A subsea service company builds its own remotely operated vehicles. It needs an underwater robot arm with six axes and a gripper, to open valves, pull pins and carry tools where divers can't work. An operator steers it from the surface, so joint angles must be known from the moment of switching on. If oil pressure or current fails, the arm and grip must hold their load.

Before each campaign the arm is tried ashore on its own stand, free on a level floor. The vehicle offers both oil and low-voltage current. The arm works in sea water for weeks and is serviced between campaigns with hand tools.

Ten are built a year. It is a premium product: reliability comes before price, but special tooling must pay for itself. The maker has a general machine shop with turning, milling, grinding, sheet work, welding and printing, and suppliers for castings, mouldings, heat treatment, coatings and electronics.

| Need | Target or limit |
|---|---|
| Payload in air, full reach, 210 bar | 25 kg |
| Reach, shoulder to finger tips | at least 1,150 mm |
| Swing at base; roll of hand | at least 160°; 240° |
| Speed: shoulder; base and elbow; wrist | 30°/s; 45°/s; 90°/s |
| Sideways push at finger tips | at least 250 N |
| Turning torque of hand | at least 60 Nm |
| Gripper opening; force | at least 80 mm; 600 N |
| Handles to grip | 19 mm round |
| Depth | 300 m |
| Mass: arm; with stand | at most 50 kg; 90 kg |
| Stand on the floor | within 1.4 x 1.15 m |
| Oil supply | 210 bar, 19 L/min, G1/4 |
| Current and signals | 24 V, at most 5 A; CAN |
| Vehicle's pressure compensator | oil 0.3 bar over the sea, G1/4 |
| Frames to bolt to | slot 8 profile, M8 nuts |

## Design

## What 25 kg asks of each joint

The links are 500 mm from shoulder to elbow and 485 mm along the forearm, with 332 mm from wrist pitch to finger tips. The load sits 30 mm behind the tips. With the elbow at its straightest, 20°, the tips reach about 1,320 mm and the load 1,290 mm. The links' own moments below are estimates until the parts are weighed.

| Joint | Worst need | Given at 210 bar |
|---|---|---|
| Yaw | 250 N x 1.32 m = 330 Nm | 480 Nm |
| Shoulder, level | 25 x 9.81 x 1.29 = 316, plus links 170 = about 490 Nm | 756 Nm |
| Elbow, 20° | 25 x 9.81 x 0.795 = 195, plus links 58 = about 253 Nm | 315 Nm |
| Forearm roll, hand across | load 74, hand 8, push 83 = 165 Nm | 302 Nm |
| Wrist pitch | 25 x 9.81 x 0.302 = 74, plus hand 8 = 82 Nm | 100 Nm |
| Wrist roll | 60 Nm | 72 Nm |

## Oil or current, vane or cylinder

| Choice | For | Against | Result |
|---|---|---|---|
| Electric joints | no hoses | shoulder needs 490 Nm x 0.52 rad/s = 255 W, over 10 A at 24 V | loses to the 5 A limit |
| Oil at every joint | high torque without gears | seals and hoses | chosen |
| Vane at the shoulder | compact round joint | at the yaw's bore, 490 Nm needs a 40 mm chamber; with two 31 mm caps it is 102 mm wide, and the arm's plates are 76 mm apart | loses |
| Cylinder on a crank | slim, lies inside the arm | lever changes with angle | shoulder, elbow |
| Vane at yaw, forearm roll and wrist | 180° to 270° of swing | long seals | other four axes |
| Valves on the arm | short working hoses | each pair of lock and servo valve is 82 mm long and must be carried | loses to valves in the pedestal |

## Two cylinders inside the upper arm

Both have a 35 mm bore and 78 mm stroke. The push is 21 x 962 = 20.2 kN, or 18.2 kN after 10% friction. The shoulder's crank pin is 50 mm from its axis. With the arm level the lever is 41.6 mm: 756 Nm. At 95° it falls to 26.8 mm and 487 Nm, but the horizontal reach has fallen too. The elbow's lever is only 17.3 mm at 20°, so that end sets its rating.

The 18 mm crank pins bend with 10.1 kN x 16.5 mm / 573 mm³ = 290 MPa. That calls for 17-4PH, with a yield of 725 MPa.

Two 12 mm plates, 134 mm deep, enclose the cylinders. A one-piece channel between them resists twist: at the 240 bar relief setting, the yaw can put in 24 MPa x 26.3 cm³ = 630 Nm. The eight hoses that cross the elbow lie in its notch.

## Vane chambers without a way round the seals

Torque is 0.87 x 21 x width x (bore² - hub²) / 8,000. The yaw takes a 90 mm bore, 52 mm hub and 39 mm width.

Oil would slip past a seal at any rounded chamber corner. So each cap's lapped face is clamped metal to metal on the housing, leaving a sharp corner, with the O-ring behind it. PTFE rings seal the hub's faces, and polyurethane seals surround vane and stator.

The oil also pushes the yaw's rotor sideways with 21 x 39 x 71 = 58 kN. Its taper roller bearings carry this, about 34 kN at the lower one. The other rotors have bushes beside them.

## Keeping 300 m of water out

At depth the sea presses with 30 bar; a lip seal bears about 0.3. The pedestal and bearing rooms are therefore filled with oil from the vehicle's compensator. A vent opens at 0.5 bar. Boards, valves and pressure sensors stand in this oil.

## A grip that stays parallel

A 22 mm piston on a 14 mm rod pulls with 21 x 226 = 4.75 kN, or 4.3 kN after friction. Two cranks and two links form parallelograms, so force doesn't depend on where along the finger the object lies. The least force is 4,275 x 17 / (108 x 0.917) = 730 N per finger, before pin friction. The fingers open from 0 to 96 mm and have a V for the 19 mm handle. Ring grooves in the wrist feed the piston, so its hoses needn't twist with the hand.

## Materials for salt water, processes for ten a year

Ten arms don't pay for dies or moulds. Nearly everything is cut from stock, with shapes that open toward few sides.

| Pieces | Material | Process |
|---|---|---|
| Stand rails | 6063-T6 | sawn profile, drilled or tapped |
| Pedestal, plates, cheeks, blocks, manifold | 6061-T6 | milled; pedestal from square tube |
| Barrels, glands | 6061-T6 | milled or turned; barrels honed |
| Housings and caps of roll and wrist, yaw housing | 7075-T7351 | turned or milled; bores honed, chamber faces lapped |
| Yaw caps, stators, fingers, links | stainless 316 | turned or milled |
| Shafts, rotors, pins, cranks, palm | 17-4PH H1150 | turned or milled, aged, ground |
| Piston rods | 17-4PH H1150 | turned, ground, hard-chromed |
| Grip gland, trunnions | phosphor bronze | turned |
| Vane and stator seals | TPU, 93 Shore A | milled from sheet |
| End rings; pin sleeves | PTFE; acetal | turned |
| Pedestal, window and hatch seals | nitrile | laser-cut sheet |
| Hose and belly covers | 5052-H32 | laser-cut |
| Axis boards | FR4 | etched and populated |

Five zinc anodes guard the aluminium beside so much stainless steel. Turret, elbow, wrist and hand reach them only through oiled bearings, so that contact must be tested.

## Valves, hoses and what is bought

Seven servo valves sit on one manifold, each behind a lock valve that supply pressure holds open. Loss of pressure shuts it, so there are no brakes. How far a held load sinks as oil creeps past the vanes' seals must be tested. All seven functions moving at once take about 7.5 L/min of the 19 available.

Fourteen 6 mm hoses leave the manifold: two for the yaw, and twelve that loop behind the shoulder. Eight go on over the elbow and four cross the wrist. Drain tubes of 4 mm join the bearing rooms. Every axis has an absolute encoder on its shaft end.

Bearings, bushes, O-rings, shaft and piston seals, valves, sensors, encoders, fittings, fasteners and connectors are bought.

## Building and servicing it

1. Build each vane actuator and cylinder on the bench.
2. Bolt up the stand and pedestal, then fit the complete valve pack through its window.
3. Add the yaw actuator on its lid, slide in the hatch with its stack of boards, then fit the turret.
4. Close the upper arm's plates round shoulder, elbow and cylinders.
5. Add forearm roll, forearm and wrist; lay hoses, fill the case under vacuum, zero the encoders.

For service the boards draw out with the hatch, and the upper arm's side plates slide off the joints' axles by hand.

## Check against the brief

| Target | Verdict |
|---|---|
| 25 kg | every joint has the torque, with least to spare at elbow (315 against 253 Nm) and wrist pitch (100 against 82); bearings and structure to be tested |
| Reach | met, about 1,320 mm |
| Swing; hand roll | met, 180°; 270° |
| Speeds | designed for 30 to 45°/s and 90°/s; to be tested |
| Sideways push | met with an empty hand; wrist pitch is the limit: 100 / 0.332 = 300 N. With 25 kg and the forearm rolled 45°, load and push add up to 117 Nm: missed. Question to the buyer: must both come at once? Then the pitch chamber must grow from 22 to 29 mm (100 x 29 / 22 = 132 Nm), and wrist and forearm must widen with it |
| Hand torque | met, 72 Nm |
| Opening; grip | met, 96 mm; 730 N before pin friction, to be tested |
| 19 mm handle | met by the fingers' V, 14 mm wide: the bar touches it 13.4 mm apart |
| 300 m; weeks in sea water | to be tested |
| Mass | estimated 40 kg; 80 kg with stand; to be weighed |
| Stand's size | met, 1,185 x 1,140 mm |
| Free-standing trials | to be tested; see below |
| Oil; current | met: 7.5 L/min; about 1.2 A, plus an estimated 1 A for the inlet's solenoid valve |
| Compensator, CAN, slot 8 | met: G1/4 union and CAN socket in the hatch, eight M8 slot nuts under the base plate |
| Angles at switch-on | met, absolute encoders on all six axes |
| Holding the load | pressure lost: lock valves shut, to be tested, but no help if a hose tears; current lost: only if the power pack then drops its pressure, so missed: the manifold's inlet needs a solenoid valve that shuts off and vents the supply without current. Its place, as the seven stations fill the window, its cable and the time until the lock valves shut must be worked out |
| Service with hand tools | missed in part: refilling the case needs a vacuum pump, and the hand-driven one in the tool kit is still to be tested; for pressed bearings the kit has a puller |
| Price | not costed |

**The stand is the weakest point.** With full load at full reach sideways, cross rails of 1,000 mm would leave only an estimated 20 to 30 Nm against tipping. At 1,140 mm they add 105 x 9.81 x 0.07 = 72 Nm, which makes about 90 to 100 Nm. The controller holds shoulder and elbow to 8°/s there, and nothing else guards it. With both at full speed the load alone carries 25 x 1.3² / 2 = 21 J, while about 10 J tips the stand: how much of it a sudden stop passes on must be worked out first. Faster trials sideways need the stand bolted down, until a full-speed stop has been tested with the stand tethered.

Longer rails don't help toward the rear: the yaw's vane swings 270°, and a full load there tips the stand. So two lugs on the turret meet one on the yaw's bearing ring at 91° to either side. At the relief setting they bear 630 / 0.067 = 9.4 kN, which bends the turret's lug with 9,400 x 12.5 / 2,126 = 55 MPa. A blow at full speed is to be tested.

**Pressure tests need care.** At 1.5 times pressure, with both chambers full and oil out to the O-rings, the wrist pitch covers see 74 kN. Twelve M4 screws would hold only 66, so each cover has sixteen: 88 kN. The wrist roll sees 47. Twelve M3 screws would hold only 38, so it has twelve M4 in a 61 mm neck: 66 kN. Each screw pulls with 5.5 kN, which shears the shortest thread, 6.9 mm, with about 85 MPa. The chamber steps bear 88,000 / 299 = 294 MPa and 66,000 / 241 = 274 MPa, less than the forearm roll's 302. That joint is the tightest: its caps see 3,142 mm² x 31.5 MPa = 99 kN, against 108 from eight M6 screws. Uneven tightening can use up this margin, so their preload must be measured before the test, or the caps need more screws. All three joints must still be watched during the test, from behind a screen.

The yaw's lower bearing must also be checked against its static rating. The outside hoses are easy to replace, but can snag. A torn one drops its joint, as the lock valves sit in the pedestal: loaded ports need hose-break valves. Their size must be worked out: a torn hose must shut them, but not a knock, or the joint loses its 240 bar relief.

The model that follows has none of what is still open here: the inlet's solenoid valve, the hose-break valves and a wider pitch chamber. The lack of the valves bars its release.

design.py (build123d, millimetres) builds the pieces and their assembly, and ends with product, the parts list, where each made piece names the folder of its shop programs. Its other words: bodies: what moves as one, the first standing still; joins: how the copies of a body hold; joints: a tree, each at 0 in the pose drawn; stops: copies that meet at the end of a range; loops: pins that close a linkage; cables: drawn only; order: each copy with the way it comes from, and how far; show: about six seconds of the product at work; yearly: how many are made in a year; spec: the ratings, loads, sizes and flows of such a product; drives: what moves each axis; tools: tool points with their payload; tolerances: datums, sizes and fits that matter, by piece. Part 1 of 4:

FILE: design.py
"""Servo-hydraulic underwater arm with six axes and a gripper, on its test stand."""

import math
from contextlib import contextmanager
from types import SimpleNamespace

from build123d import *


# ---- Axes and pose. Each link lies along its own -x, with z up and the pitch axes along y.
SHOULDER_Z, UPPER_LENGTH, FORE_OFFSET, FORE_LENGTH = 580, 500, 90, 485
LIFT, BEND, PITCH, SPREAD = 45, 99, 48, 13  # upper arm over level, elbow bend, hand over forearm, finger links
LIFT_RANGE, BEND_RANGE, PITCH_RANGE, YAW_SWING, VANE_SWING = (-5, 95), (20, 150), (-90, 90), 90, 135
PRESSURE = 21  # MPa
SLIP, RUN, TIGHT, LEAD = 0.04, 0.3, 0.02, 0.5  # play of a spigot, play of a shaft in a cap, interference of a journal, lead-in chamfer
DOWEL_POSITION, WIDE_DOWEL_POSITION = 0.015, 0.02  # the zone in which the holes of a pair of dowels lie; where they lie far from their datum

# ---- Stand: 80 x 80 profile with slot 8
RAIL, RAIL_LENGTH, SLOT_AT, SLOT_MOUTH, SLOT_LIP, SLOT_DEPTH, CORE = 80, 1000, 20, 8.2, 4.5, 12.2, 6.8
REAR_RAIL_X, LONG_RAIL_Y, CROSS_LENGTH = 135, 145, 1140
CORES = [(y, RAIL / 2 + z) for y in (-SLOT_AT, SLOT_AT) for z in (-SLOT_AT, SLOT_AT)]
PLATE_X, PLATE_HALF, DECK = (-100, 200), 140, 100
PLATE_BOLTS = [(REAR_RAIL_X + k * SLOT_AT, side * 105) for k in (-1, 1) for side in (-1, 1)]
PLATE_SUNK_BOLTS = [(x, side * (LONG_RAIL_Y - SLOT_AT)) for x in (-60, 35) for side in (-1, 1)]

# ---- Pedestal, manifold, boards
PEDESTAL, PEDESTAL_WALL, LID_Z, YAW_Z = 200, 20, 310, 335
FOOT_BOLTS = [(x, side * 90) for x in (-65, 0, 65) for side in (-1, 1)] + [(-90, y) for y in (-66, -22, 22, 66)]
LID_BOLTS = FOOT_BOLTS + [(90, -66), (90, 66)]
SEAL_LINE, GASKET, GASKET_ROOM = 80.5, 2, 1.6
WINDOW, WINDOW_Z, GLANDS = (136, 66), 142, [(y, 250) for y in (-40, -20, 0, 20, 40)]
PEDESTAL_DRAINS, PEDESTAL_ANODE = [(y, 285) for y in (22, 38, 54, 70)], (-12, 288)  # in the rear wall
HATCH, HATCH_Z, HATCH_RIM, HATCH_THICK, CONNECTOR = (120, 150), 208, 24, 10, (28, 262)  # in the far wall
COMPENSATOR_PORT, VENT = (32, 160), (-20, 272)  # in the hatch
HATCH_BOLTS = [(side * u, HATCH_Z + v) for side in (-1, 1) for u, v in ((75, -58), (75, 0), (75, 58), (32.5, -90), (32.5, 90))]
MANIFOLD_X, MANIFOLD_HALF, MANIFOLD_HIGH = (PEDESTAL / 2, 196), 88, 64
VALVE_Z, STATIONS, PORT_PITCH = DECK + MANIFOLD_HIGH / 2, [19 * k for k in range(-3, 4)], 8.5
GALLERY_X, HOSE_X = 120, (136, 156)
VALVE_BOLTS = [(y, z) for y in (-5, 5) for z in (-16.5, 16.5)]
MANIFOLD_BOLTS = [(y, VALVE_Z) for y in (-80, 80)]
MANIFOLD_FLANGE, FLANGE_BOLTS = (10, 184), [(y, 175) for y in (-80, 80)]  # thickness and top of what shuts the window's upper part
LOCK_LENGTH, VALVE_FOOT, SENSORS_AT = 50, 13, (24, 42)
BOARD, BOARD_AT, BOARD_THICK, STANDOFF = (56, 100), (-28, 203), 1.6, 20
BOARD_HOLES = [(x, y) for x in (-23, 23) for y in (-45, 45)]
SOCKETS = {"valve": -31, "pressure A": -16, "pressure B": 0, "encoder": 22}  # along the board's inner edge
BUS_SOCKETS = (-8.5, 8.5)  # along its top edge

# ---- Vane actuators. Torque = pressure x width x (bore² - hub²) / 8, less friction. The oil also pushes the rotor sideways with
# pressure x width x (bore + hub) / 2, 20 to 58 kN: bushes beside the rotor carry that, in the yaw its taper roller bearings.
# stator: half angle; stop: half angle of its horns; pin: its dowels' size, depth in it, radius and angle; key: DIN 6885, with depth in shaft and hub; bush and glide: outer diameter, length; step: in the bore, for a cap
LARGE = SimpleNamespace(bore=90, hub=52, width=39, shaft=40, vane=16, root=5, stator=19, stop=19, pin=(6, 16, 10, 36.5, 10.5), key=(12, 8, 36, 5, 3.3), glide=(51, 4.2))
MIDDLE = SimpleNamespace(bore=66, hub=40, width=48, shaft=30, vane=12, root=5, stator=21, stop=21, pin=(5, 16, 10, 27.5, 12), key=(8, 7, 45, 4, 3.3), bush=(34, 15),
    glide=(37.5, 3.2), step=2)
FLAT = SimpleNamespace(bore=55, hub=32, width=22, shaft=22, vane=10, root=4, stator=24, stop=71, pin=(4, 12, 7, 22, 13.5), key=(6, 6, 20, 3.5, 2.8), bush=(25, 10),
    glide=(26.9, 2.2), step=2)
SMALL = SimpleNamespace(bore=44, hub=28, width=33, shaft=20, vane=8, root=4, stator=23, stop=23, pin=(3, 12, 8, 18, 14), key=(6, 6, 28, 3.5, 2.8), bush=(22, 10),
    glide=(24.9, 2.2), step=2)
VANE_GAP, SEAL_GROOVE, SEAL_DEPTH, LAND = 0.1, 3, 2, 1.5
# Each chamber ends in a sharp corner, where the cap's lapped face is clamped on the housing's, so that no oil gets round the seals of vane and stator.
# The yaw's caps are flat plates. The others bottom on a step in the bore, and stand off the housing's end, so that all of the screws' force is on the step.
CAP_GAP = 0.1
SEAL_WIDTH, SEAL_CROWN, SEAL_SLOPE, SEAL_PROUD = 2.6, 0.9, 30, 0.5  # of vane and stator: squeezed by a sixth, they fill 83% of their grooves
END_RING, END_GRIP, END_CORD = (2, 1.5), 0.06, 1.5  # width and height, interference on either diameter, and the O-ring beneath
BEARINGS = {"32005": (25, 47, 15, 11.5), "32006": (30, 55, 17, 13), "32008": (40, 68, 19, 14.5), "6003": (17, 35, 10, 10), "6809": (45, 58, 7, 7),
    "GE20": (20, 35, 16, 12)}
TAPERS, BALL = {"32005": (19, 16, 14), "32006": (19, 16, 14.07), "32008": (22, 13.86, 12.36)}, 29  # rollers, angles of cup and roller; the GE20's sphere
# These nuts lock by a spring ring that grips the thread, two pitches of which stand beyond them; a socket sets them from the shaft's end.
LOCK_NUTS = {"M17": (17, 1, 28, 6.4, 24), "M25": (25, 1.5, 38, 8.2, 32), "M30": (30, 1.5, 45, 8.4, 38)}  # thread, pitch, outside, width, face
MAGNET, ENCODER_THREAD, ENCODER_LENGTH, AIR_GAP = (10, 5, 3), 12, 7, 0.8
ENCODER_ROOM = 22  # for a socket of 14
DRAIN_THREAD, DRAIN_DEPTH, DRAIN_SEAT, DRAIN_BORE, DRAIN_SUNK, DRAIN_TUBE = 5, 5.5, 8.5, 2.5, 1, 4  # of the bearing rooms
DRAIN_SUNK_ASIDE = 1.5  # where the port lies well off the middle of its wall
ANODE_THREAD, ANODE_STUD = 6, 6.5

# ---- Yaw, measured up from the lid
YAW_CAP, YAW_HOUSING, YAW_RING, TURRET, YAW_BOSS = 118, 120, 118, 124, (90, 26)
YAW_LEVELS, TURRET_TOP = (31, 70, 101, 131), 163  # tops of lower cap, housing, upper cap, bearing ring
YAW_PILOT, YAW_PORT_Y, YAW_TIE_CIRCLE, YAW_TIE_SEAT, LID_O_RING, YAW_O_RING = 72, 17, 106, 116, 106, 95.5
YAW_DOWEL, YAW_DOWEL_DEPTH = 6, 10.7  # diameter, and depth in either cap
YAW_OIL_ROOM, YAW_DRAIN = (64, 87), (9, 91)  # under the upper bearing
YAW_BEARINGS, YAW_FLANGE, YAW_END = (15, 103), (84, 132, 144), -14
YAW_CUP_FLOOR, YAW_STUB, YAW_CUP_SEAT = YAW_END - AIR_GAP, -6, -16
YAW_SEAL, ROLL_SEAL, WRIST_SEAL = (50, 72, 8), (40, 62, 7), (50, 62, 7)  # lip seals
TURRET_BOLTS, TURRET_DOWELS, CHEEK_DOWEL = [(x, y) for x in (-31, 31) for y in (-10, 10)], [(16, 26), (16, -26)], -15
CHEEK_Y, CHEEK_HALF, CHEEK_SLOT, CHEEK_BOLTS = (21, 37), 42, 3, (-30, 0, 30)
YAW_STOP, STOP_HALF, STOP_OUTER, STOP_FOOT = 91, (16, 14), 74, 108  # angle; half angles of the lugs on bearing ring and turret; their radius; the turret's reach down to here

# ---- Upper arm and its cylinders
SIDE_Y = (38, 50)  # inner and outer face of the side plates
UPPER_TOP, UPPER_BOTTOM, BEVEL, SHOULDER_EAR, ELBOW_EAR = 73, -61, 7, 42, 40
UPPER_CROWN, CROWN_RADIUS, UPPER_BELLY, BELLY_RADIUS = (-60, -440), 15, (-325, -175), 200  # where the top and the bottom edge bend away
POCKET_DEPTH, POCKET_RADIUS, UPPER_POCKET, FORE_POCKET = 5, 12, (22, -25, 55), (100, 178, -42, 38)
CYLINDER_PINS, PIN = [(-220, -45), (-277, -45)], 18
ANCHOR, ANCHOR_BUSH, ANCHOR_EYE, PIN_SEAT, SLEEVE = 20, (23, 15), 34, 8, 2  # the cylinders' rear pins bend with 185 MPa at full push
UPPER_ANODE, FORE_ANODE = (-75, 10), (200, 10)  # on the far plates
BARREL_ANODE = (21, 48)  # the bushes part a barrel from the arm, so it has its own
SPACER_END, HOSE_NOTCH, NOTCH_RADIUS = 16, (27, 42), 6
SPACERS, SPACER_Z, SPACER_BOLTS, SPACER_DOWEL = (-110, -250, -390), (22, 66), [(-9, 31), (9, 31)], (-8, 54)
SPACER_X, SPACER_DOWELS = SPACERS[1], [(x + SPACER_DOWEL[0], SPACER_DOWEL[1]) for x in SPACERS]
SPACER_DOWEL_HOLE = 8.1  # the dowels are tight in the plates, and the spacer goes over three at once
COVER_SCREWS, SHEET = [(8, -32.5), (8, 32.5)], 1.5
DISC, DISC_TOP, DISC_PILOT, DISC_BOLT_CIRCLE = 75, 66, 50, 62
STUB, STUB_FLANGE, COLLAR, BALL_Y, PIVOT_SEAL = 24, (48, 6), 30, 45, (30, 40, 7)
SHOULDER_CRANK, ELBOW_CRANK, CRANK_EAR = (-27, -42), (-42, 2), 15
BARREL, BARREL_TOP, BARREL_END, GLAND_END = 44, 31, 134, 148
# The pistons are the stops: the shoulder's at -7 and 97 degrees, the elbow's at 17 and 153, well short of its dead centres.
BORE, ROD, FLOOR, PISTON, STROKE, CLOSED, EYE_NECK = 35, 18, 26, 16, 78, 188, 31
# The eye is tightened on the rod's shoulder with 55 N m, which gives 22 kN against a pull of 15 at most.
ROD_STUD, ROD_UNDERCUT, ROD_FLATS = (14, 1.5, 16.5), (11.7, 3), (15, 7, 1.5)  # thread, pitch, length; root, width; across, length, from the shoulder
EYE, EYE_BUSH = (28, 22), (20, 15)  # diameter and neck; outer diameter and length
WIPER, WIPER_GRIP, CHROME = (6, 3), 0.15, 0.02  # a wiper's seat over its rod's diameter, and its width; its interference; the rods' plating
BARREL_PORTS, GLAND_BOLTS = (28, 118.5), [(x, y) for x in (-16.5, 16.5) for y in (-16.5, 16.5)]

# ---- Elbow and forearm roll, measured along the forearm from the block's face
BLOCK_X, BLOCK_Z, BLOCK_SLOPE, BLOCK_ROUND, ROLL = (-50, 27), (44, 136), (-11, 100), 12, 92
INLAY = (-10, 68, 92)  # the cheeks' seam: where it steps up, its low and high level
INLAY_RELIEF = 0.2  # of the high level, so that the block seats on the low one, which the forearm's weight presses
ELBOW_SCREWS, ELBOW_DOWEL = [(1, 82), (18, 82), (18, 69), (1, 56), (18, 56)], (-2, 69)
ROLL_LEVELS, ROLL_CHAMBER = (45, 153, 182), 99  # ends of rear cap, housing, front cap; middle of the vane
ROLL_PILOT, ROLL_BEARINGS, ROLL_END, ROLL_SEAT = (56, 8), (20, 157), -7.2, (35, 184, 221)
ROLL_PORT_X, ROLL_FLAT, ROLL_DRAINS = 14, 40.5, (32, 172.5)

# ---- Forearm, from the wrist pitch axis
FORE_END, FORE_TOP, FORE_BOTTOM, WRIST_EAR = 251, 53, -57, 38
FORE_CHIN, FORE_NOTCH, FORE_CROWN = 48, 13, (204, 75)  # where the bottom edge, the rear edge and the top edge bend away
ROOT_FRONT, ROOT_FOOT, ROOT_TOP, ROOT_WASHER = 213, (186, -31), (23, 30), 8
ROOT_SCREWS, ROOT_DOWELS = [(240, -10), (240, -28), (240, -46), (196, -38)], [(222, -27), (226, 12)]
FLUTE, FLUTE_ANGLE = (4, 2), 57
FLUTES = [[(x - z / math.tan(math.radians(FLUTE_ANGLE)), z) for z in (low, 42)] for x, low in ((84, -36), (134, -36), (184, -22))]
TAIL_X, TAIL_BOLTS, TAIL_DOWEL, PITCH_PORT_Z = (70, 92), [(77, -5), (81, -41)], (81, -26), 15
PITCH_PORT_SEAT, PITCH_PORT_SUNK = 15, 1  # spot faces, on which the hose ends seal, DIN 3852
TAIL_TOP = 23  # with the wrist right up, its hoses run 10 straight from their ferrules and turn over this face on a radius of 31
PITCH_HOUSING, PITCH_HALF, PITCH_COVER_Y, WRIST_CHEEK_Y, CHEEK_O_RING = 76, 16, 26.5, (27, 37), 35
WRIST_HUB, HUB_FLANGE, HUB_DOWEL_CIRCLE = 40, (58, 4), 49
BELLY_SCREWS = [(x, y) for x in (81, 222) for y in (-22, 22)]

# ---- Wrist and gripper, measured along the tool from the wrist pitch axis
WRIST_BLOCK, WRIST_SCREWS, WRIST_LUG = (52, 72), [(-62, z) for z in (-21, -7, 7, 21)], (38, -31, 14)
LUG_HOLE, WRIST_FLANGE, NECK, NOSE = 8, 80, 61, 88
WRIST_LEVELS = (84, 105, 146, 154, 185, 193, 202)  # ends of flange, neck, tube, its flange, nose, bright ring, red ring
WRIST_PILOT, WRIST_BEARINGS, WRIST_PORT, WRIST_FEED, WRIST_FLAT, WRIST_CHAMBER = (42, 68), (88, 187), (8, 95), (15.6, 9), 25, 126.5
NOSE_FLOOR, NOSE_GALLERY, CAP_DRAIN, RING_O_RING = 158.5, (-6, 26.5), (0, 76.5), 62.5
WRIST_BOLTS = [(x, y) for x in (-32, 32) for y in (-12, 12)]
TOOL_FLANGE, GRIP_FEEDS, GRIP_SEALS = (86, 203, 211), (167, 176.5), (162, 171.8, 181.3)
GRIP_BORE, GRIP_ROD, GRIP_FLOOR, GRIP_GLAND, GRIP_PISTON = 22, 14, 165, (36, 194), (57, 49)  # piston's faces behind the trunnions
GRIP_STUD, GRIP_SOCKET, CROSSHEAD = (8, 1, 10), (5, 4), (36, 18, 9)  # thread, pitch, length; flats, depth; length, height, thickness
TRUNNION, TRUNNION_FLATS, TRUNNION_PLAY, TRUNNION_X = 10, 7, 0.12, 8
PALM_BOLTS, PALM_DOWELS, PALM_TOP, PALM_WINDOW = [(x, y) for x in (-16, 16) for y in (-28, 28)], [(-34, 0), (34, 0)], 217, 29
INNER_PIVOT, OUTER_PIVOT, LINK, LINK_HALF, JAW_HALF = (25, 234), (41, 225), 54, 12, 18
CRANK_WIDTH, CRANK_WEB, CRANK_GAP, LINK_WIDTH, JAW_PLAY = 16, (38, 40), 14, 14, 0.2  # the web runs out so far up the crank, on this radius
SERRATION = [(17, 7), *((26 + 3 * k, 1.3) for k in range(6))]  # place and depth of the V for a 19 handle, and of the teeth
FORK_FLOOR, FORK_TIP, FORK_BACK = 13.2, (23.5, 7), (11, 15.5)  # from the pivot: the slot's round end; a prong's tip and its back, along and across
FINGER_GAP, FINGER_TIP, SPREAD_OPEN, LEVER_ANGLE, JAW_PIN = 14, 332, 59, 29, 8
JAW_BUSH, E_CLIP = (10, 6), (6, 12, 0.7, 5.26)  # outer diameter, length; DIN 6799: groove, outside, thickness, gap

# ---- ISO metric screws: pitch, clearance hole, head, counterbore, key
METRIC = {3: (0.5, 3.4, 5.5, 6.5, 2.5), 4: (0.7, 4.5, 7, 8, 3), 5: (0.8, 5.5, 8.5, 9.5, 4), 6: (1, 6.6, 10, 11, 5), 8: (1.25, 9, 13, 14, 6),
    12: (1.75, 13.5, 18, 20, 10)}
PORT_THREAD, PORT_STUD, PORT_DEPTH, HOSE, LEAD_WIRE = 8, 8, 9.5, 6, 3.5  # M8 x 1 ports, DIN 3852
O_GROOVE = {1.5: (1.15, 2), 2: (1.55, 2.6)}  # cord: depth and width of its groove

X, Y, Z = Vector(1, 0, 0), Vector(0, 1, 0), Vector(0, 0, 1)


def polar(r, angle):
    return r * math.cos(math.radians(angle)), r * math.sin(math.radians(angle))


def circle_of(d, count, first=0):
    return [polar(d / 2, first + 360 * k / count) for k in range(count)]


YAW_TIES, YAW_FEET, YAW_CUP_SCREWS = circle_of(YAW_TIE_CIRCLE, 18, 10), circle_of(88, 8, 22.5), circle_of(63, 3, 60)
YAW_DOWELS, HUB_DOWELS = circle_of(YAW_TIE_CIRCLE, 9), circle_of(HUB_DOWEL_CIRCLE, 4, 45)
ROLL_TIES, ROLL_FEET, ROLL_DOWEL = circle_of(79, 8, 22.5), [polar(37, a) for a in (45, 180, -45)], (37, 0)
PITCH_SCREWS = [p for angle in (-15, 0, 15, 45, 67.5, 90, 112.5, 135) for p in circle_of(66, 2, angle)]  # clear of the ports
DISC_SCREWS, STUB_SCREWS = circle_of(DISC_BOLT_CIRCLE, 4, 45), circle_of(37, 6)
NOSE_TIES = circle_of(72, 8, 22.5)
NECK_TIES = [p for angle in (37, 55, 73, 107, 125, 143) for p in circle_of(54.5, 2, angle)]  # evenly to both sides of ports and drain

# ======================================================================================================
# Features. Each is also entered in FEATURES, the table of holes and profiles that the programs are written from.
FEATURES = []


def polygon(points):
    return Face(Wire.make_polygon([(*p, 0) for p in points]))


def belt(*circles):
    """The outline that runs anticlockwise round circles (x, y, r); r < 0 is a hollow, r = 0 a sharp corner."""
    ways, edges = [], []
    for (x, y, r), (u, v, s) in zip(circles, circles[1:] + circles[:1]):
        ways.append(math.degrees(math.atan2(v - y, u - x) - math.acos((r - s) / math.hypot(u - x, v - y))))
    for k, (x, y, r) in enumerate(circles):
        u, v, s = circles[(k + 1) % len(circles)]
        turn = (ways[k] - ways[k - 1]) % 360 - 360 * (r < 0)
        start, middle, end = (Vector(x, y) + Vector(*polar(r, ways[k - 1] + f * turn)) for f in (0, 0.5, 1))
        if r:
            edges.append(Edge.make_three_point_arc(start, middle, end))
        edges.append(Edge.make_line(end, Vector(u, v) + Vector(*polar(s, ways[k]))))
    return Face(Wire(edges))


def rounded(*corners):
    """An anticlockwise polygon of corners (x, y) or (x, y, radius)."""
    circles = []
    for k, (x, y, *radius) in enumerate(corners):
        back, on = ((Vector(*corners[j % len(corners)][:2]) - Vector(x, y)).normalized() for j in (k - 1, k + 1))
        r = radius[0] if radius else 0
        centre = Vector(x, y) + (back + on) * (r / abs(on.cross(back).Z))
        circles.append((centre.X, centre.Y, math.copysign(r, on.cross(back).Z)))
    return belt(*circles)


def oblong(x0, x1, y0, y1, r=0):
    return rounded((x0, y0, r), (x1, y0, r), (x1, y1, r), (x0, y1, r))


def disc(d, x=0, y=0):
    return Pos(x, y) * Face(Wire.make_circle(d / 2))


def slot(a, b, width):
    return belt((*a, width / 2), (*b, width / 2))


def sector(outer, middle, half):
    """A lug with radial sides, from inside a turned piece to the radius outer."""
    return polygon([polar(r, middle + a) for r, a in ((50, -half), (outer, -half), (outer, half), (50, half))])


def hexagon(flats):
    return polygon(circle_of(flats / math.cos(math.pi / 6), 6))


def along_x(sketch, a, b, mode=Mode.ADD):
    extrude(Plane.YZ.offset(a) * sketch, abs(b - a), dir=X * math.copysign(1, b - a), mode=mode)


def along_y(sketch, a, b, mode=Mode.ADD):
    extrude(Plane.XZ.offset(-a) * sketch, abs(b - a), dir=Y * math.copysign(1, b - a), mode=mode)


def along_z(sketch, a, b, mode=Mode.ADD):
    extrude(Plane.XY.offset(a) * sketch, abs(b - a), dir=Z * math.copysign(1, b - a), mode=mode)


def turned(*corners):
    """Revolves corners (diameter, z) or (diameter, z, chamfer) about z."""
    points, spots = [], [Vector(c[0] / 2, c[1]) for c in corners]
    for k, corner in enumerate(corners):
        near = (spots[k - 1], spots[(k + 1) % len(spots)])
        points += [spots[k] + (p - spots[k]).normalized() * corner[2] for p in near] if len(corner) > 2 else [spots[k]]
    FEATURES.append({"kind": "turned", "profile": [(p.X, p.Y) for p in points]})
    revolve(Plane.XZ * polygon(FEATURES[-1]["profile"]), Axis.Z)


def groove(d, root, a, b):
    """Corners of a groove in the diameter d, for turned()."""
    return (d, a), (root, a), (root, b), (d, b)


def o_groove(d, cord, z, way=1):
    """The groove round z for an O-ring that seals in the bore d."""
    depth, width = O_GROOVE[cord]
    return groove(d - SLIP, d - 2 * depth, z - way * width / 2, z + way * width / 2)


def glide_groove(v, z, way=1):
    return groove(v.shaft + RUN, v.glide[0], z - way * v.glide[1] / 2, z + way * v.glide[1] / 2)


def thread(d, pitch, a, b):
    FEATURES.append({"kind": "thread", "d": d, "pitch": pitch, "from": a, "to": b})


def undercut(root, width, z):
    """A full-radius groove round z, which runs out in the shoulder next to it."""
    FEATURES.append({"kind": "undercut", "root": root, "width": width, "z": z})
    revolve(Plane.XZ * slot(((root + width) / 2, z), (root, z), width), Axis.Z, mode=Mode.SUBTRACT)


def holes(kind, points, way, steps, **sizes):
    """Holes from points along way; steps are (diameter, depth) down the wall."""
    tool = Solid.revolve(Plane.XZ * polygon([(0, 0), *((d / 2, z) for d, z in steps), (0, steps[-1][1])]), 360, Axis.Z)
    add([Plane(p, z_dir=way).location * tool for p in points], mode=Mode.SUBTRACT)
    FEATURES.append({"kind": kind, "points": [tuple(p) for p in points], "way": tuple(way), "mouth": steps[0][0], **sizes})


def drilled(points, way, d, depth):
    holes("drilled", points, way, [(d, 0), (d, depth)], d=d, depth=depth)


def spot_faced(points, way, d, depth):
    holes("flat", points, way, [(d, 0), (d, depth)], d=d, depth=depth)


def tapped(points, way, d, depth, pitch=None, through=False, flat=False):
    pitch = pitch or METRIC[d][0]
    core = round(d - pitch + 0.001, 1)
    pilot = [] if through else [(core, depth), (core, depth + 1.5 * pitch)]
    holes("tapped", points, way, [(d, 0), (d, depth), *pilot], d=d, depth=depth, pitch=pitch, core=core, through=through, flat=flat)


def reamed(points, way, d, depth, through=False):
    pilot = [] if through else [(d - 0.2, depth), (d - 0.2, depth + 0.6)]
    holes("reamed", points, way, [(d + 0.6, 0), (d, 0.3), (d, depth), *pilot], d=d, depth=depth, through=through)


def bored(points, way, d, depth, lead=LEAD):
    holes("bored", points, way, [(d + 2 * lead, 0), *[(d, lead)] * bool(lead), (d, depth)], d=d, depth=depth, lead=lead)


def ring_groove(point, way, d, width, depth):
    """In a face, round the mean diameter d."""
    add(Plane(point, z_dir=way).location * Solid.revolve(Plane.XZ * oblong((d - width) / 2, (d + width) / 2, 0, depth), 360, Axis.Z), mode=Mode.SUBTRACT)
    FEATURES.append({"kind": "ring", "points": [tuple(point)], "way": tuple(way), "mouth": d, "d": d, "width": width, "depth": depth})


def counterbored(points, way, screw, seat, depth):
    spot_faced(points, way, METRIC[screw][3], seat)
    drilled([Vector(p) + way * seat for p in points], way, METRIC[screw][1], depth - seat)


def ports(points, way, d, depth):
    tapped(points, way, PORT_THREAD, PORT_DEPTH, pitch=1)
    drilled([Vector(p) + way * PORT_DEPTH for p in points], way, d, depth - PORT_DEPTH)


def drain_port(point, way, depth, sunk=DRAIN_SUNK):
    """For a drain fitting, on a spot face in a round wall."""
    seat = Vector(point) + way * sunk
    spot_faced([point], way, DRAIN_SEAT, sunk)
    tapped([seat], way, DRAIN_THREAD, DRAIN_DEPTH)
    drilled([seat + way * DRAIN_DEPTH], way, DRAIN_BORE, depth - sunk - DRAIN_DEPTH)


def anode_hole(point, way):
    tapped([point], way, ANODE_THREAD, ANODE_STUD + 1.5)


def on_x(x, points):
    return [(x, y, z) for y, z in points]


def on_y(y, points):
    return [(x, y, z) for x, z in points]


def on_z(z, points):
    return [(x, y, z) for x, y in points]


def shifted(points, u, v=0):
    return [(a + u, b + v) for a, b in points]


def keyseat(key, d, z):
    """A closed keyseat on +x of the diameter d, round z."""
    width, _, length, depth, _ = key
    along_x(slot((0, z - (length - width) / 2), (0, z + (length - width) / 2), width), d / 2 - depth, d / 2 + 1, Mode.SUBTRACT)


def magnet_seat(z, way):
    return (0, z + way * MAGNET[1]), (MAGNET[0] + 0.05, z + way * MAGNET[1]), (MAGNET[0] + 0.05, z)


def seat_of(code):
    """The bore that holds a bearing's outer ring, N7, or K7 for a ball bearing."""
    return BEARINGS[code][1] - (TIGHT if code in (*TAPERS, "GE20") else TIGHT / 2)


def stator_pins(v, turn=0):
    return [polar(v.pin[3], turn + side * v.pin[4]) for side in (-1, 1)]


END_GROOVE = END_RING[1] - VANE_GAP + O_GROOVE[END_CORD][0]


def chamber_wall(v, z, way, turn=0):
    """A cap's face to the vane: the end ring's groove, which lies wholly under the hub, and the holes for the stator's dowels."""
    ring_groove((0, 0, z), way, v.hub - END_RING[0], END_RING[0], END_GROOVE)
    reamed(on_z(z, stator_pins(v, turn)), way, v.pin[0], v.pin[1] - v.pin[2] + 0.2)


def spigot_of(v):
    return v.bore + 2 * v.step


def stepped_bore(v, a, b, walls):
    """Corners of a housing's bore, from b down to a."""
    wide = spigot_of(v)
    return (wide, b, LEAD), (wide, walls[1]), (v.bore, walls[1]), (v.bore, walls[0]), (wide, walls[0]), (wide, a, LEAD)


def glide_at(v, wall, way):
    return wall + way * (v.bush[1] + LAND + v.glide[1] / 2)


def bush_and_glide(v, wall, way):
    """Corners of a cap's bore, from the chamber's wall over the bush's seat to the seal's groove, in falling z."""
    floor = wall + way * v.bush[1]
    return [(v.bush[0], wall, 0.3), (v.bush[0], floor), (v.shaft + RUN, floor), *glide_groove(v, glide_at(v, wall, way), way)][::-way]


# ======================================================================================================
# Stand and pedestal
def rail_section():
    """Outline and cross-shaped hollow of the profile, as points."""
    h, side = RAIL / 2, []
    for c in (-SLOT_AT, SLOT_AT):
        half = [(SLOT_MOUTH / 2, 0), (SLOT_MOUTH / 2, SLOT_LIP), (10, SLOT_LIP), (10, 7), (4.8, SLOT_DEPTH)]
        side += [(c - u, -h + v) for u, v in half] + [(c + u, -h + v) for u, v in half[::-1]]
    side = [(-h + 1.5, -h), *side, (h - 1.5, -h)]
    arm = [(-13, -17), (-13, -26), (-7.5, -32), (-4, -37), (4, -37), (7.5, -32), (13, -26), (13, -17)]
    around = lambda points: [p for x, y in [(1, 0), (0, 1), (-1, 0), (0, -1)] for p in ((u * x - v * y, u * y + v * x) for u, v in points)]
    return around(side), around(arm)


RAIL_BORES = [(d, x * at, y * at) for d, at in ((CORE, SLOT_AT), (5, 35)) for x in (-1, 1) for y in (-1, 1)]


def rail_face():
    outer, hollow = rail_section()
    return Pos(0, RAIL / 2) * Face(polygon(outer).outer_wire(), [f.outer_wire() for f in (polygon(hollow), *(disc(*b) for b in RAIL_BORES))])


def make_cross_rail():
    with BuildPart() as rail:
        along_y(rail_face(), -CROSS_LENGTH / 2, CROSS_LENGTH / 2)
        drilled(on_x(RAIL / 2, shifted(CORES, -LONG_RAIL_Y) + shifted(CORES, LONG_RAIL_Y)), -X, 7, RAIL - SLOT_DEPTH + 1)  # for the hexagon key
    return rail.part


def make_long_rail():
    with BuildPart() as rail:
        along_x(rail_face(), -RAIL_LENGTH / 2, RAIL_LENGTH / 2)
        for end in (-1, 1):  # the cores are tapped
            tapped(on_x(end * RAIL_LENGTH / 2, CORES), X * -end, 8, 20)
    return rail.part


def seal_track(width):
    a, b = SEAL_LINE + width, SEAL_LINE
    return Face(oblong(-a, a, -a, a, 1.5 + width).outer_wire(), [oblong(-b, b, -b, b, 1.5).outer_wire()])


def make_base_plate():
    with BuildPart() as plate:
        along_z(oblong(*PLATE_X, -PLATE_HALF, PLATE_HALF, 2), RAIL, DECK)
        along_z(seal_track(4), DECK - GASKET_ROOM, DECK, Mode.SUBTRACT)
        drilled(on_z(DECK, PLATE_BOLTS), -Z, 9, DECK - RAIL)
        counterbored(on_z(DECK, PLATE_SUNK_BOLTS), -Z, 8, 10, DECK - RAIL)
        counterbored(on_z(RAIL, FOOT_BOLTS), Z, 8, 9, DECK - RAIL)
    return plate.part


def opening(size, z, rim=0):
    return oblong(-size[0] / 2 - rim, size[0] / 2 + rim, z - size[1] / 2 - rim, z + size[1] / 2 + rim, 6 + rim)


def track_round(size, z, width):
    """Of the seal round an opening."""
    return Face(opening(size, z, 4 + width / 2).outer_wire(), [opening(size, z, 4 - width / 2).outer_wire()])


def make_pedestal():
    h, inner = PEDESTAL / 2, PEDESTAL / 2 - PEDESTAL_WALL
    with BuildPart() as tube:
        along_z(oblong(-h, h, -h, h), DECK, LID_Z)
        along_z(oblong(-inner, inner, -inner, inner), DECK, LID_Z, Mode.SUBTRACT)
        along_x(opening(WINDOW, WINDOW_Z), inner, h, Mode.SUBTRACT)  # the valves go in here with their sensors on
        along_y(opening(HATCH, HATCH_Z), inner, h, Mode.SUBTRACT)
        tapped(on_z(LID_Z, LID_BOLTS), -Z, 8, 17)
        tapped(on_z(DECK, FOOT_BOLTS), Z, 8, 17)
        tapped(on_x(h, GLANDS), -X, 12, PEDESTAL_WALL, 1.5, through=True)
        tapped(on_x(h, MANIFOLD_BOLTS + FLANGE_BOLTS), -X, 6, 12)
        tapped(on_x(h, PEDESTAL_DRAINS), -X, DRAIN_THREAD, DRAIN_DEPTH)
        drilled(on_x(h - DRAIN_DEPTH, PEDESTAL_DRAINS), -X, DRAIN_BORE, PEDESTAL_WALL - DRAIN_DEPTH)
        anode_hole((h, *PEDESTAL_ANODE), -X)
        tapped(on_y(h, HATCH_BOLTS), -Y, 6, 10)
    return tube.part


def make_hatch():  # it carries the boards, which draw out with it and leave valves and sensors free
    inner, outer = PEDESTAL / 2, PEDESTAL / 2 + HATCH_THICK
    with BuildPart() as hatch:
        along_y(opening(HATCH, HATCH_Z, HATCH_RIM), inner, outer)
        along_y(track_round(HATCH, HATCH_Z, 4), inner, inner + GASKET_ROOM, Mode.SUBTRACT)
        drilled(on_y(inner, HATCH_BOLTS), Y, METRIC[6][1], HATCH_THICK)
        spot_faced(on_y(outer, HATCH_BOLTS), -Y, METRIC[6][3], 6)
        tapped(on_y(inner, [CONNECTOR]), Y, 16, HATCH_THICK, 1.5, through=True)
        tapped(on_y(inner, [COMPENSATOR_PORT]), Y, 13.2, HATCH_THICK, 1.337, through=True)  # G1/4
        tapped(on_y(inner, [VENT]), Y, 10, HATCH_THICK, 1, through=True)
        tapped(on_y(inner, shifted(BOARD_HOLES, *BOARD_AT)), Y, 3, 7)
    return hatch.part


def make_pedestal_lid():
    h, thick = PEDESTAL / 2, YAW_Z - LID_Z
    with BuildPart() as lid:
        along_z(oblong(-h, h, -h, h, 1), LID_Z, YAW_Z)
        along_z(seal_track(4), LID_Z, LID_Z + GASKET_ROOM, Mode.SUBTRACT)
        bored([(0, 0, YAW_Z)], -Z, YAW_PILOT, thick)
        ring_groove((0, 0, YAW_Z), -Z, LID_O_RING, *O_GROOVE[2][::-1])  # outside the yaw's screws
        counterbored(on_z(YAW_Z, LID_BOLTS), -Z, 8, 9, thick)
        counterbored(on_z(LID_Z, YAW_FEET), Z, 8, 9, thick)
    return lid.part


def make_pedestal_seal():
    with BuildPart() as seal:
        along_z(seal_track(2.6), 0, GASKET)
    return seal.part


def make_window_seal():
    with BuildPart() as seal:
        along_z(track_round(WINDOW, WINDOW_Z, 2.6), 0, GASKET)
    return seal.part


def make_hatch_seal():
    with BuildPart() as seal:
        along_z(track_round(HATCH, HATCH_Z, 2.6), 0, GASKET)
    return seal.part


def make_manifold():
    (face, back), top = MANIFOLD_X, DECK + MANIFOLD_HIGH
    levels = [VALVE_Z + k * PORT_PITCH for k in (1.5, 0.5, -0.5, -1.5)]  # P, A, B, T
    with BuildPart() as block:
        along_z(oblong(face, back, -MANIFOLD_HALF, MANIFOLD_HALF, 2), DECK, top)
        along_z(oblong(face, face + MANIFOLD_FLANGE[0], -MANIFOLD_HALF, MANIFOLD_HALF, 2), top, MANIFOLD_FLANGE[1])
        drilled(on_x(face, FLANGE_BOLTS), X, METRIC[6][1], MANIFOLD_FLANGE[0])
        along_x(track_round(WINDOW, WINDOW_Z, 4), face, face + GASKET_ROOM, Mode.SUBTRACT)
        galleries = [(GALLERY_X, levels[0]), (GALLERY_X, levels[3])]
        tapped(on_y(-MANIFOLD_HALF, galleries), Y, 10, 10, 1)
        tapped(on_y(MANIFOLD_HALF, galleries), -Y, 13.2, 13, 1.337)  # G1/4
        for side in (-1, 1):
            drilled(on_y(side * (MANIFOLD_HALF - 10), galleries), Y * -side, 8, MANIFOLD_HALF - 9)
        drilled([(face, y, z) for y in STATIONS for z in (levels[0], levels[3])], X, 4, GALLERY_X - face)
        for x, z in zip(HOSE_X, levels[1:3]):
            drilled([(face, y, z) for y in STATIONS], X, 5, x - face + 3)
            ports([(x, y, top) for y in STATIONS], -Z, 5, top - z + 3)
        tapped([(face, y + u, VALVE_Z + v) for y in STATIONS for u, v in VALVE_BOLTS], X, 4, 8.5)
        counterbored(on_x(back, MANIFOLD_BOLTS), -X, 6, 6, (back - face) / 2 + 1)
        drilled(on_x(face, MANIFOLD_BOLTS), X, METRIC[6][1], (back - face) / 2 + 1)  # from both ends
    return block.part


def make_axis_board():
    with BuildPart() as board:
        along_z(oblong(-BOARD[0] / 2, BOARD[0] / 2, -BOARD[1] / 2, BOARD[1] / 2), 0, BOARD_THICK)
        drilled(on_z(BOARD_THICK, BOARD_HOLES), -Z, 3.2, BOARD_THICK)
    return board.part


# ======================================================================================================
# Insides of the vane actuators, round the middle of the chamber, with vane or stator on +x
GROOVE_START, SEAL_TIP_SLOPE = 1.2, 45  # from the hub's edge; of the vane seal's tips


def rotor(v):
    half, hub, tip = v.width / 2 - VANE_GAP, v.hub / 2, v.bore / 2 - VANE_GAP
    flank = v.vane / 2
    foot = math.sqrt((hub + v.root) ** 2 - (flank + v.root) ** 2)
    with BuildPart() as part:
        with BuildSketch(Plane.XY.offset(-half)):
            Circle(hub)
            add(oblong(0, tip + 1, -flank, flank))
            Circle(tip, mode=Mode.INTERSECT)
            fillet(vertices().filter_by(lambda p: abs(abs(p.Y) - flank) < 0.01 and p.X < foot), v.root)
        extrude(amount=2 * half)
        along_x(oblong(-SEAL_GROOVE / 2, SEAL_GROOVE / 2, -half - 1, half + 1), tip - SEAL_DEPTH, tip + 1, Mode.SUBTRACT)
        for side in (-1, 1):
            along_z(slot((hub + GROOVE_START, 0), (tip + SEAL_GROOVE, 0), SEAL_GROOVE), side * (half - SEAL_DEPTH), side * half, Mode.SUBTRACT)
        bored([(0, 0, half)], -Z, v.shaft, 2 * half)
        along_z(oblong(0, v.shaft / 2 + v.key[4], -v.key[0] / 2, v.key[0] / 2), -half, half, Mode.SUBTRACT)
    return part.part


def stator_faces(v):
    return v.hub / 2 + 2 * VANE_GAP, v.bore / 2 - VANE_GAP, v.width / 2 - VANE_GAP


def stator(v):
    """Its inner corners clear the vane's roots, so that the vane stops on them squarely: at 143 to 145 degrees, in the wrist pitch at 93.
    There the stator has horns, with flats outside that let the oil by."""
    inner, outer, half = stator_faces(v)
    foot = polar(inner, v.stop - math.degrees(0.65 * v.root / inner))
    horn = [polar(outer - 2, v.stop), polar(outer + VANE_GAP, v.stator)] if v.stop > v.stator else []
    flank = [(0, 0), foot, polar(inner + v.root / 2, v.stop), *horn, polar(v.bore, v.stator)]
    with BuildPart() as part:
        with BuildSketch(Plane.XY.offset(-half)):
            Circle(outer)
            Circle(inner, mode=Mode.SUBTRACT)
            add(polygon([(x, -y) for x, y in flank] + flank[:0:-1]), mode=Mode.INTERSECT)
        extrude(amount=2 * half)
        web = oblong(inner + SEAL_DEPTH, outer - SEAL_DEPTH, SEAL_DEPTH - half, half - SEAL_DEPTH)
        along_y(Face(oblong(0, v.bore, -v.width, v.width).outer_wire(), [web.outer_wire()]), -SEAL_GROOVE / 2, SEAL_GROOVE / 2, Mode.SUBTRACT)
        for side in (-1, 1):
            reamed(on_z(side * half, stator_pins(v)), Z * -side, v.pin[0], v.pin[2])
    return part.part


def crowned(a, b, root_slope=SEAL_SLOPE):
    """A seal's section from a to b, which narrows to its crown at both ends."""
    near, far = ((SEAL_WIDTH - SEAL_CROWN) / 2 / math.tan(math.radians(slope)) for slope in (root_slope, SEAL_SLOPE))
    side = [(a, SEAL_CROWN / 2), (a + near, SEAL_WIDTH / 2), (b - far, SEAL_WIDTH / 2), (b, SEAL_CROWN / 2)]
    return polygon([(u, -w) for u, w in side] + side[::-1])


def vane_seal(v):
    """A U in the groove round the vane. Its tips are pressed into the groove's ends, where they lap the end rings."""
    tip, half = v.bore / 2 - VANE_GAP, v.width / 2 - VANE_GAP
    root = v.hub / 2 + GROOVE_START - SEAL_GROOVE / 2 - 0.2
    with BuildPart() as seal:
        along_x(crowned(-half - SEAL_PROUD, half + SEAL_PROUD), 0, v.bore)
        along_y(crowned(root, tip + SEAL_PROUD, SEAL_TIP_SLOPE), -v.width, v.width, Mode.INTERSECT)
        along_z(oblong(0, tip - SEAL_DEPTH, SEAL_DEPTH - half, half - SEAL_DEPTH), -SEAL_WIDTH, SEAL_WIDTH, Mode.SUBTRACT)
    return seal.part


def stator_seal(v):
    """A loop that is stretched into the groove round the stator. Its inner corners press on hub, end rings and caps at once."""
    inner, outer, half = stator_faces(v)
    with BuildPart() as seal:
        along_x(crowned(-half - SEAL_PROUD, half + SEAL_PROUD), 0, v.bore)
        along_y(crowned(inner - VANE_GAP - SEAL_PROUD, outer + SEAL_PROUD), -v.width, v.width, Mode.INTERSECT)
        along_z(oblong(inner + SEAL_DEPTH, outer - SEAL_DEPTH, SEAL_DEPTH - half, half - SEAL_DEPTH), -SEAL_WIDTH, SEAL_WIDTH, Mode.SUBTRACT)
    return seal.part


def end_ring(v):
    """It is tight on both walls of its groove, and an O-ring beneath presses it on the hub's rim: no way is left from one chamber to the other."""
    (width, high), outer = END_RING, v.hub + END_GRIP
    inner = v.hub - 2 * width - END_GRIP
    with BuildPart() as ring:
        turned((inner, 0), (outer, 0), (outer, high, 0.2), (inner, high, 0.2))
    return ring.part


def make_large_rotor():
    return rotor(LARGE)


def make_middle_rotor():
    return rotor(MIDDLE)


def make_flat_rotor():
    return rotor(FLAT)


def make_small_rotor():
    return rotor(SMALL)


def make_large_stator():
    return stator(LARGE)


def make_middle_stator():
    return stator(MIDDLE)


def make_flat_stator():
    return stator(FLAT)


def make_small_stator():
    return stator(SMALL)


def make_large_vane_seal():
    return vane_seal(LARGE)


def make_middle_vane_seal():
    return vane_seal(MIDDLE)


def make_flat_vane_seal():
    return vane_seal(FLAT)


def make_small_vane_seal():
    return vane_seal(SMALL)


def make_large_stator_seal():
    return stator_seal(LARGE)


def make_middle_stator_seal():
    return stator_seal(MIDDLE)


def make_flat_stator_seal():
    return stator_seal(FLAT)


def make_small_stator_seal():
    return stator_seal(SMALL)


def make_large_end_ring():
    return end_ring(LARGE)


def make_middle_end_ring():
    return end_ring(MIDDLE)


def make_flat_end_ring():
    return end_ring(FLAT)


def make_small_end_ring():
    return end_ring(SMALL)


# ======================================================================================================
# Yaw actuator and turret
YAW_CHAMBER = (YAW_LEVELS[0] + YAW_LEVELS[1]) / 2
YAW_GLIDES, YAW_RING_PILOT = (YAW_LEVELS[0] - 7, YAW_LEVELS[1] + 7), (80, YAW_LEVELS[2] - 5)


def yaw_plate(z, way):
    """A cap's face to the housing. Nine dowels centre the housing on it, and hold it against the oil's side force."""
    ring_groove((0, 0, z), way, YAW_O_RING, *O_GROOVE[1.5][::-1])
    reamed(on_z(z, YAW_DOWELS), way, YAW_DOWEL, YAW_DOWEL_DEPTH)
    chamber_wall(LARGE, z, way)


def make_yaw_lower_cap():
    v, top, seat = LARGE, YAW_LEVELS[0], seat_of("32006")
    with BuildPart() as cap:
        turned((seat, YAW_STUB, LEAD), (YAW_PILOT - SLIP, YAW_STUB, LEAD), (YAW_PILOT - SLIP, 0), (YAW_CAP, 0, LEAD), (YAW_CAP, top, LEAD),
               (v.shaft + RUN, top, 0.3), *glide_groove(v, YAW_GLIDES[0], -1), (v.shaft + RUN, YAW_BEARINGS[0] + 2, LEAD),
               (seat - 7, YAW_BEARINGS[0] + 2), (seat - 7, YAW_BEARINGS[0]), (seat, YAW_BEARINGS[0]))
        tapped(on_z(top, YAW_TIES), -Z, 6, 17)
        yaw_plate(top, -Z)
        tapped(on_z(0, YAW_FEET), Z, 8, 16)
        tapped(on_z(YAW_STUB, YAW_CUP_SCREWS), Z, 3, 7.5)
    return cap.part


def make_yaw_housing():
    v, (low, high), (reach, half) = LARGE, YAW_LEVELS[:2], YAW_BOSS
    with BuildPart() as ring:
        with BuildSketch(Plane.XY.offset(low)):
            Circle(YAW_HOUSING / 2)
            add(oblong(0, reach, -half, half, 2))
            fillet(vertices().filter_by(lambda p: abs(abs(p.Y) - half) < 0.01 and p.X < YAW_HOUSING / 2), 9)
        extrude(amount=high - low)
        bored([(0, 0, high)], -Z, v.bore, high - low, 0)
        reamed(on_z(high, YAW_DOWELS), -Z, YAW_DOWEL, high - low, through=True)  # the dowels run from cap to cap
        drilled(on_z(high, YAW_TIES), -Z, 6.6, high - low)
        ports([(reach, side * YAW_PORT_Y, YAW_CHAMBER) for side in (-1, 1)], -X, 4.5, 50)
    return ring.part


def make_yaw_upper_cap():
    v, (low, top), (pilot, floor), (room, sump) = LARGE, YAW_LEVELS[1:3], YAW_RING_PILOT, YAW_OIL_ROOM
    with BuildPart() as cap:
        turned((v.shaft + RUN, low, 0.3), (YAW_CAP, low, LEAD), (YAW_CAP, top, 1),
               (pilot, top, LEAD), (pilot, floor - 1), (room, floor - 1), (room, sump),
               (v.shaft + RUN, sump, LEAD), *glide_groove(v, YAW_GLIDES[1], -1))
        drilled(on_z(low, YAW_TIES), Z, 6.6, top - low)
        drain_port((YAW_DRAIN[0], YAW_CAP / 2, YAW_DRAIN[1]), -Y, (YAW_CAP - room) / 2 + 2, DRAIN_SUNK_ASIDE)
        yaw_plate(low, Z)
    return cap.part


def make_yaw_bearing_ring():
    (low, top), (pilot, floor), seat = YAW_LEVELS[2:], YAW_RING_PILOT, seat_of("32008")
    with BuildPart() as ring:
        turned((seat - 9, floor, LEAD), (pilot - SLIP, floor, LEAD), *o_groove(pilot, 1.5, floor + 2.5), (pilot - SLIP, low), (YAW_RING, low, LEAD),
               (YAW_RING, top, LEAD), (YAW_SEAL[1], top, LEAD), (YAW_SEAL[1], top - YAW_SEAL[2]),
               (seat, top - YAW_SEAL[2], LEAD), (seat, YAW_BEARINGS[1]), (seat - 9, YAW_BEARINGS[1]))
        along_z(sector(STOP_OUTER, 180, STOP_HALF[0]), low, top)  # the turret's lugs stop on this one
        for x, y in YAW_TIES:  # notches for the heads, open to the outside except at the lug
            along_z(disc(11, x, y) if x < -50 else slot((x, y), (1.2 * x, 1.2 * y), 11), YAW_TIE_SEAT, top, Mode.SUBTRACT)
        drilled(on_z(YAW_TIE_SEAT, YAW_TIES), -Z, 6.6, YAW_TIE_SEAT - low)
    return ring.part


def journal(d, start, shoulder, tight=TIGHT):
    """Corners of a bearing's seat, which is larger than the shaft that the bearing passes first."""
    return (d - SLIP, start - 1), (d + tight, start - 0.5), (d + tight, shoulder)


def shaft_tail(nut, end, cone, seat):
    """Corners from the magnet's seat over the lock nut's thread to the bearing's journal."""
    d, pitch = LOCK_NUTS[nut][:2]
    thread(d, pitch, end, cone - 1)
    return *magnet_seat(end, 1), (d, end, pitch), *groove(d, d - 1.5 * pitch, cone - 1, cone + 1.5)[:3], (seat, cone + 1.5)

def make_yaw_shaft():
    v, (flange, under, top) = LARGE, YAW_FLANGE
    collar = YAW_BEARINGS[1] + BEARINGS["32008"][2]
    with BuildPart() as shaft:
        turned(*shaft_tail("M30", YAW_END, YAW_BEARINGS[0] - BEARINGS["32006"][2], 30 + TIGHT), (30 + TIGHT, YAW_BEARINGS[0] + 3),
               (v.shaft - SLIP, YAW_BEARINGS[0] + 3, 1.5), *journal(v.shaft, YAW_BEARINGS[1], collar), (YAW_SEAL[0], collar, LEAD), (YAW_SEAL[0], under),
               (flange - SLIP, under, LEAD), (flange - SLIP, top, LEAD), (0, top))
        keyseat(v.key, v.shaft, YAW_CHAMBER)
        tapped(on_z(top, TURRET_BOLTS), -Z, 8, top - under, through=True)
        reamed([(-x, y, top) for x, y in TURRET_DOWELS], -Z, 8, 10)
    return shaft.part


def make_yaw_encoder_cup():
    bottom, outer, spigot, hollow = YAW_CUP_FLOOR - ENCODER_LENGTH, YAW_PILOT - 1, seat_of("32006") - SLIP, 48
    with BuildPart() as cup:
        turned((0, bottom), (outer, bottom, 1), (outer, YAW_STUB, LEAD), (spigot, YAW_STUB), (spigot, YAW_STUB / 2, LEAD), (hollow, YAW_STUB / 2, LEAD),
               (hollow, YAW_CUP_FLOOR), (0, YAW_CUP_FLOOR))
        tapped([(0, 0, bottom)], Z, ENCODER_THREAD, ENCODER_LENGTH, 1, through=True)
        drilled(on_z(bottom, circle_of(34, 2)), Z, 4, ENCODER_LENGTH)  # the lower bearing's room is open to the pedestal's oil
        counterbored(on_z(bottom, YAW_CUP_SCREWS), Z, 3, YAW_CUP_SEAT - bottom, YAW_STUB - bottom)
    return cup.part


def make_turret():
    flange, under, floor = YAW_FLANGE
    middle = sum(CHEEK_Y) / 2
    with BuildPart() as turret:
        turned((0, floor), (flange, floor), (flange, under, LEAD), (TURRET, under, 1.5), (TURRET, TURRET_TOP, 1.5), (0, TURRET_TOP))
        for side in (-1, 1):  # the yaw's stops, which hang down beside the bearing ring
            along_z(sector(STOP_OUTER, side * (180 - YAW_STOP - sum(STOP_HALF)), STOP_HALF[1]), STOP_FOOT, TURRET_TOP - 5)
        along_z(disc(YAW_RING + 3.5), STOP_FOOT, under, Mode.SUBTRACT)
        for side in (-1, 1):
            along_z(oblong(-TURRET, TURRET, side * middle - 8, side * middle + 8), TURRET_TOP - CHEEK_SLOT, TURRET_TOP, Mode.SUBTRACT)
        counterbored(on_z(TURRET_TOP, TURRET_BOLTS), -Z, 8, 9, TURRET_TOP - floor)
        counterbored([(x, side * middle, under) for x in CHEEK_BOLTS for side in (-1, 1)], Z, 8, floor - under + 8.5, TURRET_TOP - CHEEK_SLOT - under)
        reamed(on_z(floor, TURRET_DOWELS), Z, 8, 10.5)
        reamed([(CHEEK_DOWEL, side * middle, TURRET_TOP - CHEEK_SLOT) for side in (-1, 1)], -Z, 8, 8)
    return turret.part


def stub_seat(side):
    """In a cheek, for the stub axle, whose flange is sunk in the outer face and screwed from the inner."""
    (inner, outer), (flange, thick) = CHEEK_Y, STUB_FLANGE
    bored([(0, side * outer, 0)], Y * -side, flange, thick)
    reamed([(0, side * (outer - thick), 0)], Y * -side, STUB, outer - thick - inner, through=True)
    counterbored(on_y(side * inner, STUB_SCREWS), Y * side, 5, 5, outer - thick - inner)


def shoulder_cheek(side):
    foot, (inner, outer), middle = YAW_Z + TURRET_TOP - CHEEK_SLOT - SHOULDER_Z, CHEEK_Y, side * sum(CHEEK_Y) / 2
    with BuildPart() as cheek:
        along_y(rounded((-CHEEK_HALF, foot), (CHEEK_HALF, foot), (CHEEK_HALF, 40, 40), (-CHEEK_HALF, 40, 40)), side * inner, side * outer)
        stub_seat(side)
        reamed(on_y(side * outer, [SHOULDER_CRANK]), Y * -side, PIN, outer - inner, through=True)
        tapped([(x, middle, foot) for x in CHEEK_BOLTS], Z, 8, 20)
        reamed([(CHEEK_DOWEL, middle, foot)], Z, 8, 8.2)
        tapped([(-CHEEK_HALF, middle, SHOULDER_CRANK[1])], X, 5, CHEEK_HALF + SHOULDER_CRANK[0] - 6, through=True)
    return cheek.part


def make_shoulder_cheek():
    return shoulder_cheek(-1)


def make_shoulder_cheek_far():
    return shoulder_cheek(1)


# ======================================================================================================
# Pitch joints: on each side a stub axle and a cap, which holds the lip seal and a spherical plain bearing.
# The journals are h6, so that the side plates slide on by hand and come off again.
STUB_END = BALL_Y + BEARINGS["GE20"][2]
STUB_FIT, JOURNAL = STUB + 0.04, BEARINGS["GE20"][0] - TIGHT / 2
SEAL_Y = SIDE_Y[0] + PIVOT_SEAL[2]


def make_stub_axle():
    flange, seat = STUB_FLANGE[0] - RUN, CHEEK_Y[1] - STUB_FLANGE[1]
    with BuildPart() as stub:
        turned((0, CHEEK_Y[0]), (STUB_FIT, CHEEK_Y[0], LEAD), (STUB_FIT, seat), (flange, seat, 0.3), (flange, CHEEK_Y[1], 0.3), (COLLAR, CHEEK_Y[1]),
               (COLLAR, BALL_Y, 0.8), (JOURNAL, BALL_Y), (JOURNAL, STUB_END, LEAD), *magnet_seat(STUB_END, -1)[::-1])
        tapped(on_z(seat, STUB_SCREWS), Z, 5, STUB_FLANGE[1], through=True)
        tapped([(0, 0, CHEEK_Y[0])], Z, DRAIN_THREAD, DRAIN_DEPTH)  # a tube from stub to stub joins the rooms of both bearings
        drilled([(0, 0, STUB_END - MAGNET[1])], -Z, 4, STUB_END - MAGNET[1] - CHEEK_Y[0] - DRAIN_DEPTH)
    return stub.part


def pivot_disc(top):
    seat, shoulder = seat_of("GE20"), (BALL_Y + STUB_END + BEARINGS["GE20"][3]) / 2
    turned((0, STUB_END + AIR_GAP), (seat - 4, STUB_END + AIR_GAP), (seat - 4, shoulder), (seat, shoulder), (seat, SEAL_Y, LEAD), (PIVOT_SEAL[1], SEAL_Y),
           (PIVOT_SEAL[1], SIDE_Y[0], LEAD), (DISC_PILOT - SLIP, SIDE_Y[0], LEAD), (DISC_PILOT - SLIP, SIDE_Y[1]), (DISC, SIDE_Y[1], 0.3), (DISC, top, 1.5), (0, top))
    tapped(on_z(SIDE_Y[1], DISC_SCREWS), Z, 4, 10)  # screwed on from inside


def make_pivot_cap():
    with BuildPart() as cap:
        pivot_disc(DISC_TOP)
    return cap.part


ENCODER_Y, CAP_PORT_Y = STUB_END + AIR_GAP + ENCODER_LENGTH, STUB_END + 0.2


def make_encoder_cap():
    with BuildPart() as cap:
        pivot_disc(ENCODER_Y)
        tapped([(0, 0, ENCODER_Y)], -Z, ENCODER_THREAD, ENCODER_LENGTH, 1, through=True)
        drain_port((DISC / 2, 0, CAP_PORT_Y), -X, (DISC - BEARINGS["GE20"][1]) / 2 + 3)
    return cap.part


def side_plate(side, outline, top, pivots, ties, dowels, anode):
    """What the plates of upper arm and forearm share. side is -1 for the near plate, which takes the ties in blind threads."""
    inner, outer, out = side * SIDE_Y[0], side * SIDE_Y[1], Y * side
    along_y(outline, inner, outer)
    along_x(polygon([(outer - side * (BEVEL + 1), top + 1), (outer + side, top + 1), (outer + side, top - BEVEL - 1)]), -UPPER_LENGTH, UPPER_LENGTH,
        Mode.SUBTRACT)
    bored([(x, outer, 0) for x in pivots], -out, DISC_PILOT, SIDE_Y[1] - SIDE_Y[0])
    counterbored(on_y(inner, [p for x in pivots for p in shifted(DISC_SCREWS, x)]), out, 4, 4.5, SIDE_Y[1] - SIDE_Y[0])
    reamed(on_y(inner, dowels), out, 8, 8)
    if side < 0:
        tapped(on_y(inner, ties), out, 6, 8.6)
    else:
        counterbored(on_y(outer, ties), -out, 6, 5, SIDE_Y[1] - SIDE_Y[0])
        anode_hole(*on_y(outer, [anode]), -out)
